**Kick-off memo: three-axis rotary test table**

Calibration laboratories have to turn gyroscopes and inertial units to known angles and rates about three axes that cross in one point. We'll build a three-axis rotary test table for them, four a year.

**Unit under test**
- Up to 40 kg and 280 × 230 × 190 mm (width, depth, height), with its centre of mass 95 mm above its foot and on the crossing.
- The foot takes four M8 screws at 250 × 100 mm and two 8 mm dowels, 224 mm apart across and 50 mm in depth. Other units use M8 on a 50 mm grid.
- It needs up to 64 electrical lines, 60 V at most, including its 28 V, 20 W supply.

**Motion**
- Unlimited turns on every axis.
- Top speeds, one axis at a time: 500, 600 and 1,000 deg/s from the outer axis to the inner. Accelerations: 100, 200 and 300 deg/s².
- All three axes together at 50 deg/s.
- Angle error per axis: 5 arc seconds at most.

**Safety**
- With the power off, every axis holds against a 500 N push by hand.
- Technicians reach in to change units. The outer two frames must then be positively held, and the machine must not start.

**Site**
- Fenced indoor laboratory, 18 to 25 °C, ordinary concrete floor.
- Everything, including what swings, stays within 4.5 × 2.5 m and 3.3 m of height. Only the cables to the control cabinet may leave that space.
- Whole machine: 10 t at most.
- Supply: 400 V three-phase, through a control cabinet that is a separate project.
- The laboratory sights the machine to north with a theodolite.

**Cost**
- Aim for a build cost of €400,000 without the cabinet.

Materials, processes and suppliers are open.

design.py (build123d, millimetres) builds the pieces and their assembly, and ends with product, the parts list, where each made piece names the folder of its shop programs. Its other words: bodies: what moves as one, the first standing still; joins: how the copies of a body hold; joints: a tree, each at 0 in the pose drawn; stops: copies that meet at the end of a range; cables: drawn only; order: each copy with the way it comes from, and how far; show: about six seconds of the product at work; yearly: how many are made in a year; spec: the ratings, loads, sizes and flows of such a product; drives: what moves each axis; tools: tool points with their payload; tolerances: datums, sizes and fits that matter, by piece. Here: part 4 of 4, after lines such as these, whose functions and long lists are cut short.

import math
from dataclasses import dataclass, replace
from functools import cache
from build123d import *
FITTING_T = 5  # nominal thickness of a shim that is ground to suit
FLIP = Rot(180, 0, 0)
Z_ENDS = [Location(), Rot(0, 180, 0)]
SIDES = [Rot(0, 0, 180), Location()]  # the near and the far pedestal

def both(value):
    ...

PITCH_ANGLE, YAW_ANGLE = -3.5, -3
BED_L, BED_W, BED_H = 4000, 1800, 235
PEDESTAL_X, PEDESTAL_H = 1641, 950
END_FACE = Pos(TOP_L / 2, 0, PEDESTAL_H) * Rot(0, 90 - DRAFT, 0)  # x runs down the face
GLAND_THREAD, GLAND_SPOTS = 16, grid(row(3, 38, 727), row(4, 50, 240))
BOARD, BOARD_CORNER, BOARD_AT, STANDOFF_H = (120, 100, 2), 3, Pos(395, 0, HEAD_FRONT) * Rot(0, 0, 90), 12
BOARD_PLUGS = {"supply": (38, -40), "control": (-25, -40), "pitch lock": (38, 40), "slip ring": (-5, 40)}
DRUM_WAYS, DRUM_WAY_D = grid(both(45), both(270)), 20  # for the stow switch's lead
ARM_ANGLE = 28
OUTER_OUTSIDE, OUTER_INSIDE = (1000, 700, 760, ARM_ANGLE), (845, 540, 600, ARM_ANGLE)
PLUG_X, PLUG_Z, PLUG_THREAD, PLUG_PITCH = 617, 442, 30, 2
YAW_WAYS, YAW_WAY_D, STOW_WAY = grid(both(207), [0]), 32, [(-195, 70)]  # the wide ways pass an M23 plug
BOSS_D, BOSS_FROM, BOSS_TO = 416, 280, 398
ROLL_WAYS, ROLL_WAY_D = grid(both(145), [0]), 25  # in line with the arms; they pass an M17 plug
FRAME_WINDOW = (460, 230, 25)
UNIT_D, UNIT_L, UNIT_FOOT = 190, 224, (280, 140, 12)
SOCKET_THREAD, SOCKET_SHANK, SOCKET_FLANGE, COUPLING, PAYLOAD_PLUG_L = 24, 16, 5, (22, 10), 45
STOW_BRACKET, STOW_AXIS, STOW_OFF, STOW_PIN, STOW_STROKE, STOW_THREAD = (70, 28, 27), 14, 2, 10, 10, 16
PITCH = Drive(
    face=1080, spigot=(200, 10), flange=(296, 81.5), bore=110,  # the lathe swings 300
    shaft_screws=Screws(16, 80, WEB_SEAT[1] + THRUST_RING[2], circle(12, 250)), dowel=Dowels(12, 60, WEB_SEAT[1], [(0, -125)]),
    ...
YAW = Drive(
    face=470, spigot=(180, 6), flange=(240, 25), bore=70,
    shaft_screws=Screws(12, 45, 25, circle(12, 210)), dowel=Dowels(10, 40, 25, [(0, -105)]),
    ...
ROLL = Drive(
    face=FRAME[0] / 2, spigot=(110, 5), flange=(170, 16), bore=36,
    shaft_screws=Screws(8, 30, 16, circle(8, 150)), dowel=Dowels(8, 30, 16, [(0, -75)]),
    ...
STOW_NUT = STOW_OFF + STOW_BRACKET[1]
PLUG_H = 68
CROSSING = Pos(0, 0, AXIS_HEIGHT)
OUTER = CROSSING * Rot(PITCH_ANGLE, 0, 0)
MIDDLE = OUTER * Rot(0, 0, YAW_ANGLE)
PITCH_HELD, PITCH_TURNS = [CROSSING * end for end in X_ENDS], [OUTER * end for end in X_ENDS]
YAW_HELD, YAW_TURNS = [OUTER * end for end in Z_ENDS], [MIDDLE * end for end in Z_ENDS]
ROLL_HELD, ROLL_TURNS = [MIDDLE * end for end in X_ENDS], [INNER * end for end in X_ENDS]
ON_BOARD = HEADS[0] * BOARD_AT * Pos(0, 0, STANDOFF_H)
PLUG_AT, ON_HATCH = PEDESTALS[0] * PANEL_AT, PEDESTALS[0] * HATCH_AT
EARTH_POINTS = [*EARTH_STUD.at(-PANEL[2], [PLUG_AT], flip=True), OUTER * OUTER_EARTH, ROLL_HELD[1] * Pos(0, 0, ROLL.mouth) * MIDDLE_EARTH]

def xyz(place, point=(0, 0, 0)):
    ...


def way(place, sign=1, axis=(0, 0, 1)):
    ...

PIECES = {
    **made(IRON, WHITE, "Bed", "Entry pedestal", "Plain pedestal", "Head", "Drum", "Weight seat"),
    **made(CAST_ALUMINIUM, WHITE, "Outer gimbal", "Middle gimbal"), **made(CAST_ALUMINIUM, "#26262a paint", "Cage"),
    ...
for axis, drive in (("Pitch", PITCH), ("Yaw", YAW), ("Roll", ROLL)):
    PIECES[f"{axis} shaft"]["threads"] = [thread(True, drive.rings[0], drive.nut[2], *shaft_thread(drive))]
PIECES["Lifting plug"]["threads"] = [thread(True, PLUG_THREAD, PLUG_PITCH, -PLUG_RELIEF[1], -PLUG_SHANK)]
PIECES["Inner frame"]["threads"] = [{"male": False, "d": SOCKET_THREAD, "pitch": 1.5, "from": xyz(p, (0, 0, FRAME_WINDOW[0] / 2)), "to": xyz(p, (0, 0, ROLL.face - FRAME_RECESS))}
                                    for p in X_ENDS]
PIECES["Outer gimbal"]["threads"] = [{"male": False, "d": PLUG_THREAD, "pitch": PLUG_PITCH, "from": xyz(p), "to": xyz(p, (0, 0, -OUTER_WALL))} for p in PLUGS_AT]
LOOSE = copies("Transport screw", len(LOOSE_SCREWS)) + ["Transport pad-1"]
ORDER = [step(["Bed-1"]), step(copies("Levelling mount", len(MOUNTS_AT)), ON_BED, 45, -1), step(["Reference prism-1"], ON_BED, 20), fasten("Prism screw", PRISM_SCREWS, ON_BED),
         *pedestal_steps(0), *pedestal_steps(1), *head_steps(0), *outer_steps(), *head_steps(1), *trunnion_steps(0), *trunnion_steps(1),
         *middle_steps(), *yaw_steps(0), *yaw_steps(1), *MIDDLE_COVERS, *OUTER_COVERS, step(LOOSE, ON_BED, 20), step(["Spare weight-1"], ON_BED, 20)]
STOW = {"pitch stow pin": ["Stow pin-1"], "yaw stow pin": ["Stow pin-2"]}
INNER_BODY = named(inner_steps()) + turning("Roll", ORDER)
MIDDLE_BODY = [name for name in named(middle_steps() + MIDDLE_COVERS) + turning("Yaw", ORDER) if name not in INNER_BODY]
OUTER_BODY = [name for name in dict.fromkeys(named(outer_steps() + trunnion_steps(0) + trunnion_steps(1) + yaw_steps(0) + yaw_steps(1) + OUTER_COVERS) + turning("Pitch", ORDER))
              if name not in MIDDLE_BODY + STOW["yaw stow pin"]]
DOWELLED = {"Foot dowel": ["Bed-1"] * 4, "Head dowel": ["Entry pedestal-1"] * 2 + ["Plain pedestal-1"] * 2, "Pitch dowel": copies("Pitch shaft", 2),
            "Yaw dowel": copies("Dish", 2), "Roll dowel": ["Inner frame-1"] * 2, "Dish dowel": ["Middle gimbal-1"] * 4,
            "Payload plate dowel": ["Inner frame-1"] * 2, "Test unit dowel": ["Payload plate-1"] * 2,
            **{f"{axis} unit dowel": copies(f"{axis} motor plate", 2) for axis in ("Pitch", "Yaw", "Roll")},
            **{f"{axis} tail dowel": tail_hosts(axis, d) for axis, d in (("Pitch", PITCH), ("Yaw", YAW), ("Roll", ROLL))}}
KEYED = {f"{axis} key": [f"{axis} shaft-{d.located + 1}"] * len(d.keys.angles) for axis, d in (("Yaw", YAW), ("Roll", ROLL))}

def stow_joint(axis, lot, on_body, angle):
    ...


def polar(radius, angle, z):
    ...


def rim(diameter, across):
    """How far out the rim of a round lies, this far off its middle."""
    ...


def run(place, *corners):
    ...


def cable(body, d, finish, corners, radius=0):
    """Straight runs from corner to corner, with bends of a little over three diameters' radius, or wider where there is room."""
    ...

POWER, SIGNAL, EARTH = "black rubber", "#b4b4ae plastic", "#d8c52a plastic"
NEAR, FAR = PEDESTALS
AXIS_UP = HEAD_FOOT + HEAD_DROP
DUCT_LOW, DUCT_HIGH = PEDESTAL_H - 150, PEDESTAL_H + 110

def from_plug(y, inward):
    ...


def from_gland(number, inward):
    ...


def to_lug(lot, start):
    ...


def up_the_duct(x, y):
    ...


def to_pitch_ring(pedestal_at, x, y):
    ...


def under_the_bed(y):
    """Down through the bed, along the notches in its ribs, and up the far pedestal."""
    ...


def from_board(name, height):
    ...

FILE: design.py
def base_cables():
    """Power goes up the near pedestal, signals up the far one."""
    lead, stator_x = PITCH.lead[0][0][0], PITCH.stator_top - PEDESTAL_X
    board_drop, (way_x, way_y), pin = BOARD_AT.position.X, DRUM_WAYS[3], PITCH.stow - FITTING_T - STOW_AXIS
    lock_x, ring_x, hexagon = BOARD_PLUGS["pitch lock"][0], BOARD_PLUGS["slip ring"][0], PITCH.flange[0] / 2 + STOW_NUT + 5
    runs = [
        (12, POWER, from_plug(-36, 150) + up_the_duct(-20, -125) + run(NEAR, (-20, -230, AXIS_UP - 200), (-20, -230, AXIS_UP + lead), (-20, 0, AXIS_UP + lead), (stator_x, 0, AXIS_UP + lead))),
        (12, POWER, from_plug(36, 115) + under_the_bed(-45) + run(FAR, (-20, 0, DUCT_LOW), (-20, 0, AXIS_UP - lead), (stator_x, 0, AXIS_UP - lead))),
        (12, POWER, from_plug(-12, 110) + to_pitch_ring(NEAR, 10, -24)), (12, POWER, from_plug(12, 75) + to_pitch_ring(NEAR, 10, 0)),
        *[(8, SIGNAL, from_gland(k, 110 + 30 * (k // 4)) + under_the_bed(11 * k - 30) + to_pitch_ring(FAR, 30 - 20 * (k // 4), 24 - 16 * (k % 4))) for k in range(7)],
        (8, SIGNAL, from_gland(8, 170) + under_the_bed(47) + run(FAR, (-100, -60, DUCT_LOW), (-100, -60, AXIS_UP - rim(PITCH.encoder_d, 60)))),
        (8, SIGNAL, from_gland(9, 170) + run(NEAR, (-90, BOARD_PLUGS["control"][0], DUCT_LOW)) + from_board("control", 109)[::-1]),
        (8, SIGNAL, from_gland(10, 170) + run(NEAR, (-90, BOARD_PLUGS["supply"][0], DUCT_LOW)) + from_board("supply", 109)[::-1]),
        (6, EARTH, from_gland(11, 200) + run(EARTH_POINTS[0], (60, 0, 180)) + to_lug(0, 60)),
        (4, EARTH, to_lug(0, 45)[::-1] + run(EARTH_POINTS[0], (45, 0, 120)) + to_pitch_ring(NEAR, 30, -12)),
        (6, SIGNAL, from_board("pitch lock", 100) + run(ON_BOARD, (lock_x, board_drop - rim(PITCH.lock_d, lock_x), 100))),
        (8, SIGNAL, from_board("slip ring", 185) + run(ON_BOARD, (ring_x, board_drop - rim(PITCH.capsule[1], ring_x), 185)))]
    stow_lead = from_gland(7, 200) + up_the_duct(-110, -100) + run(PITCH_HELD[0], (-200, way_y, PITCH.mouth), (way_x, way_y, PITCH.mouth), (way_x, way_y, pin),
                                                                  (way_x, hexagon, pin), (9.5, hexagon, pin))
    return [cable("base", *line, radius=60) for line in runs] + [cable("base", 6, SIGNAL, stow_lead)]


def floor_cables():
    """To the control cabinet: they hang from the plug and the glands, and their spare length lies coiled on the floor."""
    cables, floor = [], Location()
    for k, (d, y) in enumerate(((16, -36), (14, 0), (10, 36))):
        x = -2060 - 22 * k
        hanging = run(PLUG_AT, (36, y, PLUG_H), (36, y, PLUG_H + 70)) + run(floor, (x - 20, 300 - 2 * y, 300), (x, 400 - 2 * y, d / 2), (x, 620, d / 2))
        loop = [(-2230 - 12 * k, 850 + 25 * k), (-2450, 640 + 22 * k), (-2790 + 25 * k, 690 + 18 * k), (-2750 + 22 * k, 1050 - 8 * k), (-2350, 1440 - 24 * k), (-1800, 1500 - 24 * k)]
        cables.append(cable("base", d, POWER, hanging + run(floor, *[(*spot, d / 2) for spot in loop]), 260))
    for k, (down, y) in enumerate(GLAND_SPOTS):
        level, column = divmod(k, 4)
        d, x, z = 6 if k in (7, 11) else 8, -2045 - 11 * column, 4 + 9 * (2 - level)
        hanging = run(NEAR * END_FACE, (down, y, 25), (down, y, 150 - 22 * level)) + run(floor, (x - 14 * (2 - level), 40 - y, 300), (x - 14 * (2 - level), 280 - y, z), (x - 110, 330, z))
        radius = 150 - 11 * column
        coil = run(Pos(-2200, 900, z + 16), *[polar(radius, angle, 0) for angle in range(180, -136, -45)])
        cables.append(cable("base", d, EARTH if k == 11 else SIGNAL, hanging + (run(floor, (x - 130, 520, z)) if k == 11 else run(floor, (x - 190, 560, z)) + coil), 130))
    return cables


def beside(place, corners, y, shift=0):
    """A run along these (x, z) corners, moved across by y, and to its left by the shift."""
    spots = [Vector(x, y, z) for x, z in corners]
    lefts = [(b - a).normalized().cross(Vector(0, 1, 0)) for a, b in zip(spots, spots[1:])]
    mitres = [(a + b) / (1 + a.dot(b)) for a, b in zip(lefts[:1] + lefts, lefts + lefts[-1:])]
    return run(place, *[tuple(spot + mitre * shift) for spot, mitre in zip(spots, mitres)])


def outer_cables():
    """From the pitch rings along the shafts, the sides and the diagonals, straight into the nearer way of a yaw housing: power in the near half, signals in the lower far quarter."""
    upper, lower, far = OUTER, OUTER * FLIP, YAW_HELD[1]
    side, slope, way_r, level = (OUTER_OUTSIDE[0] + OUTER_INSIDE[0]) / 2, math.tan(math.radians(ARM_ANGLE)), YAW_WAYS[1][0], 620
    groove, gap, stub, lead = YAW.plate_top + 13, YAW.lock_d / 2 + 10, YAW.slip_foot + 24, YAW.lead[0][1][0]
    pin, hexagon = YAW.stow - FITTING_T - STOW_AXIS, YAW.flange[0] / 2 + STOW_NUT + 5

    def arm_run(end):
        return [(PITCH.capsule_lengths[end] - PITCH.slip_foot, 15), (-side, 15), (-side, PLUG_Z - (side - PLUG_X) * slope), (-PLUG_X + (level - PLUG_Z) / slope, level)]

    def to(place, end, y, shift, *corners):
        return beside(place, [*arm_run(end), (-way_r, level), (-way_r, groove), *corners], y, shift)

    def to_ring(place, end, y, shift=0):
        return to(place, end, y, shift, (-gap, groove), (-gap, stub), (-rim(YAW.capsule[1], y), stub))

    runs = [
        *[(8, POWER, to(place, 0, 0, 0, (-lead, groove), (-lead, YAW.stator_top))) for place in (upper, lower)],
        *[(7, POWER, to_ring(upper, 0, y)) for y in both(8)], (5, SIGNAL, to_ring(upper, 0, -8, 8)), (4, EARTH, to_ring(upper, 0, 0, 8)),
        (5, SIGNAL, to(upper, 0, 8, 8, (-rim(YAW.lock_d, 8), groove))),
        (4, EARTH, run(PITCH_TURNS[0], (0, 35, PITCH.slip_foot - PITCH.capsule_lengths[0])) + run(EARTH_POINTS[1], (90, 0, 40), (50, 0, 40)) + to_lug(1, 50)),
        *[(7, SIGNAL, to_ring(far, 1, y)) for y in both(8)], (6, SIGNAL, to_ring(far, 1, 0, 8)), (6, SIGNAL, to(far, 1, 0, 0, (-YAW.encoder_d / 2, groove))),
        (5, SIGNAL, beside(far, arm_run(1), 16) + run(far, (*STOW_WAY[0], level), (*STOW_WAY[0], pin), (-100, hexagon, pin), (-9.5, hexagon, pin)))]
    return [cable("outer gimbal", *line) for line in runs]


def middle_cables():
    """From the yaw rings along the diagonals, straight into the nearer way of a hub: power through the upper ones, signals through the lower."""
    upper_near, upper_far, lower_near, lower_far = (MIDDLE * turn for turn in (SIDES[0], SIDES[1], Z_ENDS[1], FLIP))
    way_r, level, lead = ROLL_WAYS[1][0], (BOSS_FROM + BOSS_TO) / 2 - 4, ROLL.lead[0][0][1]
    unit, barrel = ROLL.plate_top + 36, ROLL.slip_foot + 12

    def to(place, end, y, station, *corners):
        return beside(place, [(10, YAW.slip_foot - YAW.capsule_lengths[end]), (10, level), (185, level), (360, 215), (360, way_r), (station, way_r), *corners], y)

    def to_side(place, end, y, station, diameter):
        return to(place, end, y, station, (station, rim(diameter, y)))

    runs = [*[(7, POWER, to(place, 0, side * 8, unit) + run(hub, (side * 80, lead, unit), (0, lead, unit), (0, lead, ROLL.stator_top)))
              for place, hub, side in zip((upper_near, upper_far), ROLL_HELD, (1, -1))],
            (5, SIGNAL, to_side(upper_far, 0, 0, unit, ROLL.lock_d)),
            (4, EARTH, to(upper_far, 0, 8, unit) + run(EARTH_POINTS[2], (40, 0, unit - ROLL.plate_top)) + to_lug(2, 40)),
            (6, SIGNAL, to_side(lower_near, 1, 4, unit, ROLL.encoder_d)), *[(7, SIGNAL, to_side(place, 1, -4, barrel, ROLL.slip[1])) for place in (lower_near, lower_far)]]
    return [cable("middle gimbal", *line) for line in runs]


def inner_cables():
    """From each roll ring to its socket, and from the plug to the test unit."""
    core, wall = ROLL.slip_foot + 80, FRAME_WINDOW[0] / 2
    runs = ([(0, ROLL.slip[0] / 2, core), (0, 0, core), (0, 0, wall + SOCKET_SHANK)], [(0, 0, wall - SOCKET_FLANGE - PAYLOAD_PLUG_L), (0, 0, UNIT_D / 2)])
    return [cable("inner frame", 7, SIGNAL, run(place, *corners)) for place in ROLL_TURNS for corners in runs]


product = {
    "name": "Three-axis rotary test table",
    "yearly": 4,
    "pieces": PIECES,
    "bodies": {"base": ["Bed-1"], "outer gimbal": OUTER_BODY, "middle gimbal": MIDDLE_BODY, "inner frame": INNER_BODY, **STOW},
    # The dowels are m6 pins in H7 holes, a transition fit, set with retaining compound
    # Every screw on a gimbal is set with thread locker; journals are k5 and bearing seats H6, drawn at their nominal sizes
    # The keyways are P9 in the shafts and JS9 in the hubs, drawn at their nominal widths and without their corners' radii
    "joins": [[f"{name}-{k + 1}", host, "press"] for name, hosts in (DOWELLED | KEYED).items() for k, host in enumerate(hosts)]
    + [[name, "Bed-1", "rests"] for name in LOOSE] + [["Spare weight-1", "Transport pad-1", "rests"]],
    # The dowel holes of the joints that stay together for life are reamed through both pieces, once these are set true and screwed up at a trial assembly;
    # each piece's own steps list that reaming
    "tolerances": {"together": [["Bed", "Entry pedestal"], ["Bed", "Plain pedestal"], ["Outer gimbal", "Pitch shaft"], ["Middle gimbal", "Dish"], ["Dish", "Yaw shaft"],
                                ["Inner frame", "Roll shaft"]]},
    "joints": [
        {"name": "pitch", "type": "hinge", "on": "base", "moves": "outer gimbal", "at": xyz(CROSSING), "axis": [1, 0, 0]},
        {"name": "yaw", "type": "hinge", "on": "outer gimbal", "moves": "middle gimbal", "at": xyz(CROSSING), "axis": way(OUTER)},
        {"name": "roll", "type": "hinge", "on": "middle gimbal", "moves": "inner frame", "at": xyz(CROSSING), "axis": way(MIDDLE, axis=(1, 0, 0))},
        stow_joint("pitch", 0, "base", PITCH_ANGLE), stow_joint("yaw", 1, "outer gimbal", YAW_ANGLE)],
    "stops": [{"joint": f"{axis} stow", "at": at, "between": [f"Stow pin-{k + 1}", f"Stow plunger-{k + 1}"]} for k, axis in enumerate(("pitch", "yaw")) for at in (0, STOW_STROKE)],
    # Turning about one axis puts a steady torque on the axis inside it, which is largest at 45 degrees. On roll it is 55 N m at top yaw speed, which the motors hold.
    # On yaw it is 1,420 N m at top pitch speed: the yaw motors hold it to 145 degrees a second, and the controller allows more only while the 2,000 N m yaw lock is closed.
    # All three axes together run at the test rate of some 60 degrees a second. The ratings are those without coolant.
    "drives": [{"joint": "pitch", "by": ["Pitch stator-1", "Pitch rotor-1"], "rated": 780, "peak": 3200, "speed": 500, "brake": True},
               {"joint": "yaw", "by": ["Yaw stator-1", "Yaw rotor-1"], "rated": 126, "peak": 550, "speed": 600, "brake": True},
               {"joint": "roll", "by": ["Roll stator-1", "Roll rotor-1"], "rated": 56, "peak": 240, "speed": 1000, "brake": True}],
    "tools": [{"on": "Payload plate-1", "at": xyz(CROSSING), "payload_kg": 40}],
    # Rails, all from the control cabinet (left out): 400 V three-phase, fused at 63 A, to six servo amplifiers, each behind a type B earth-fault breaker and a fuse of its own
    #   (pitch 20 A, yaw and roll 6 A); 24 V, 20 A, for the locks, buffered for 30 s; 24 V, 1 A, never switched, for the safety relay; 5 V, 0.3 A, from each
    #   encoder interface; 28 V, 2 A, for the test unit.
    # Pitch motors: an amplifier each (12 A, 50 A peak), through the 70 A plug, on 4 x 2.5 mm2 cables with a thermistor pair; the far one runs under the bed.
    # Yaw and roll motors: an amplifier each (4 A, 18 A peak), through the plug and the power rings, on 4 x 0.75 mm2 cables with a thermistor pair.
    # Power rings, at the locks: pitch 12 phases, 8 thermistor, 4 lock and 2 earth ways of 28; yaw 6 phases, 4 thermistor, 2 lock and 2 earth ways of 16.
    # Signal rings, at the encoders: yaw 72 payload, 6 encoder and 6 screen ways; pitch these 84, and 6 encoder, 4 stow switch and 2 screen ways.
    # Encoders: gland 9 to the far head (pitch); gland 1 through the pitch signal ring (yaw); gland 2 through both signal rings (roll).
    # Test unit: glands 3 to 6, through both signal rings and the two roll rings, to the two sockets on the inner frame.
    # Locks: gland 11 brings 24 V to the lock board, gland 10 its three commands; it switches pitch (3.8 A, 5 A fuse) directly, yaw (2.9 A, 4 A fuse) and
    #   roll (1.3 A, 2 A fuse) through the power rings. Once a lock has lifted, its command is pulsed at half duty, so that the coil gives a quarter of its heat.
    # Stow switches: two contacts each, closed only with the pin fully out, fed by the safety relay's own current-limited test outputs and not by the locks' rail;
    #   gland 8 goes straight to the pitch switch, gland 7 through the pitch signal ring to the yaw switch. A broken wire reads as a pin that is in.
    # Earth: gland 12 to its stud, and on by a 2.5 mm2 wire of its own, over two ways of each power ring, to a stud in each gimbal; seats and studs are kept free of paint.
    # Stop button, fence gate and stow switches open a two-channel safety relay: the amplifiers brake, their torque is cut, and at standstill the locks' 24 V drops
    #   and the springs close them. If the mains fail, the amplifiers short the windings and the buffer holds the locks open until the axes have stopped.
    # Inside the gimbals the cables run in braided sleeves, tied to the bars under the hand holes; sleeves, ties and the units' own plugs aren't drawn
    "cables": base_cables() + floor_cables() + outer_cables() + middle_cables() + inner_cables(),
    "order": ORDER,
    "show": [{"move": {"pitch": 90, "yaw": 60, "roll": 180}, "seconds": 1.5}, {"move": {"pitch": 180, "yaw": 180, "roll": 360}, "seconds": 1.5},
             {"move": {"pitch": 360, "yaw": 360, "roll": 720}, "seconds": 3}],
    "spec": {"grams": 8_700_000, "size": [BED_L, BED_W, None], "volts": 400},
}
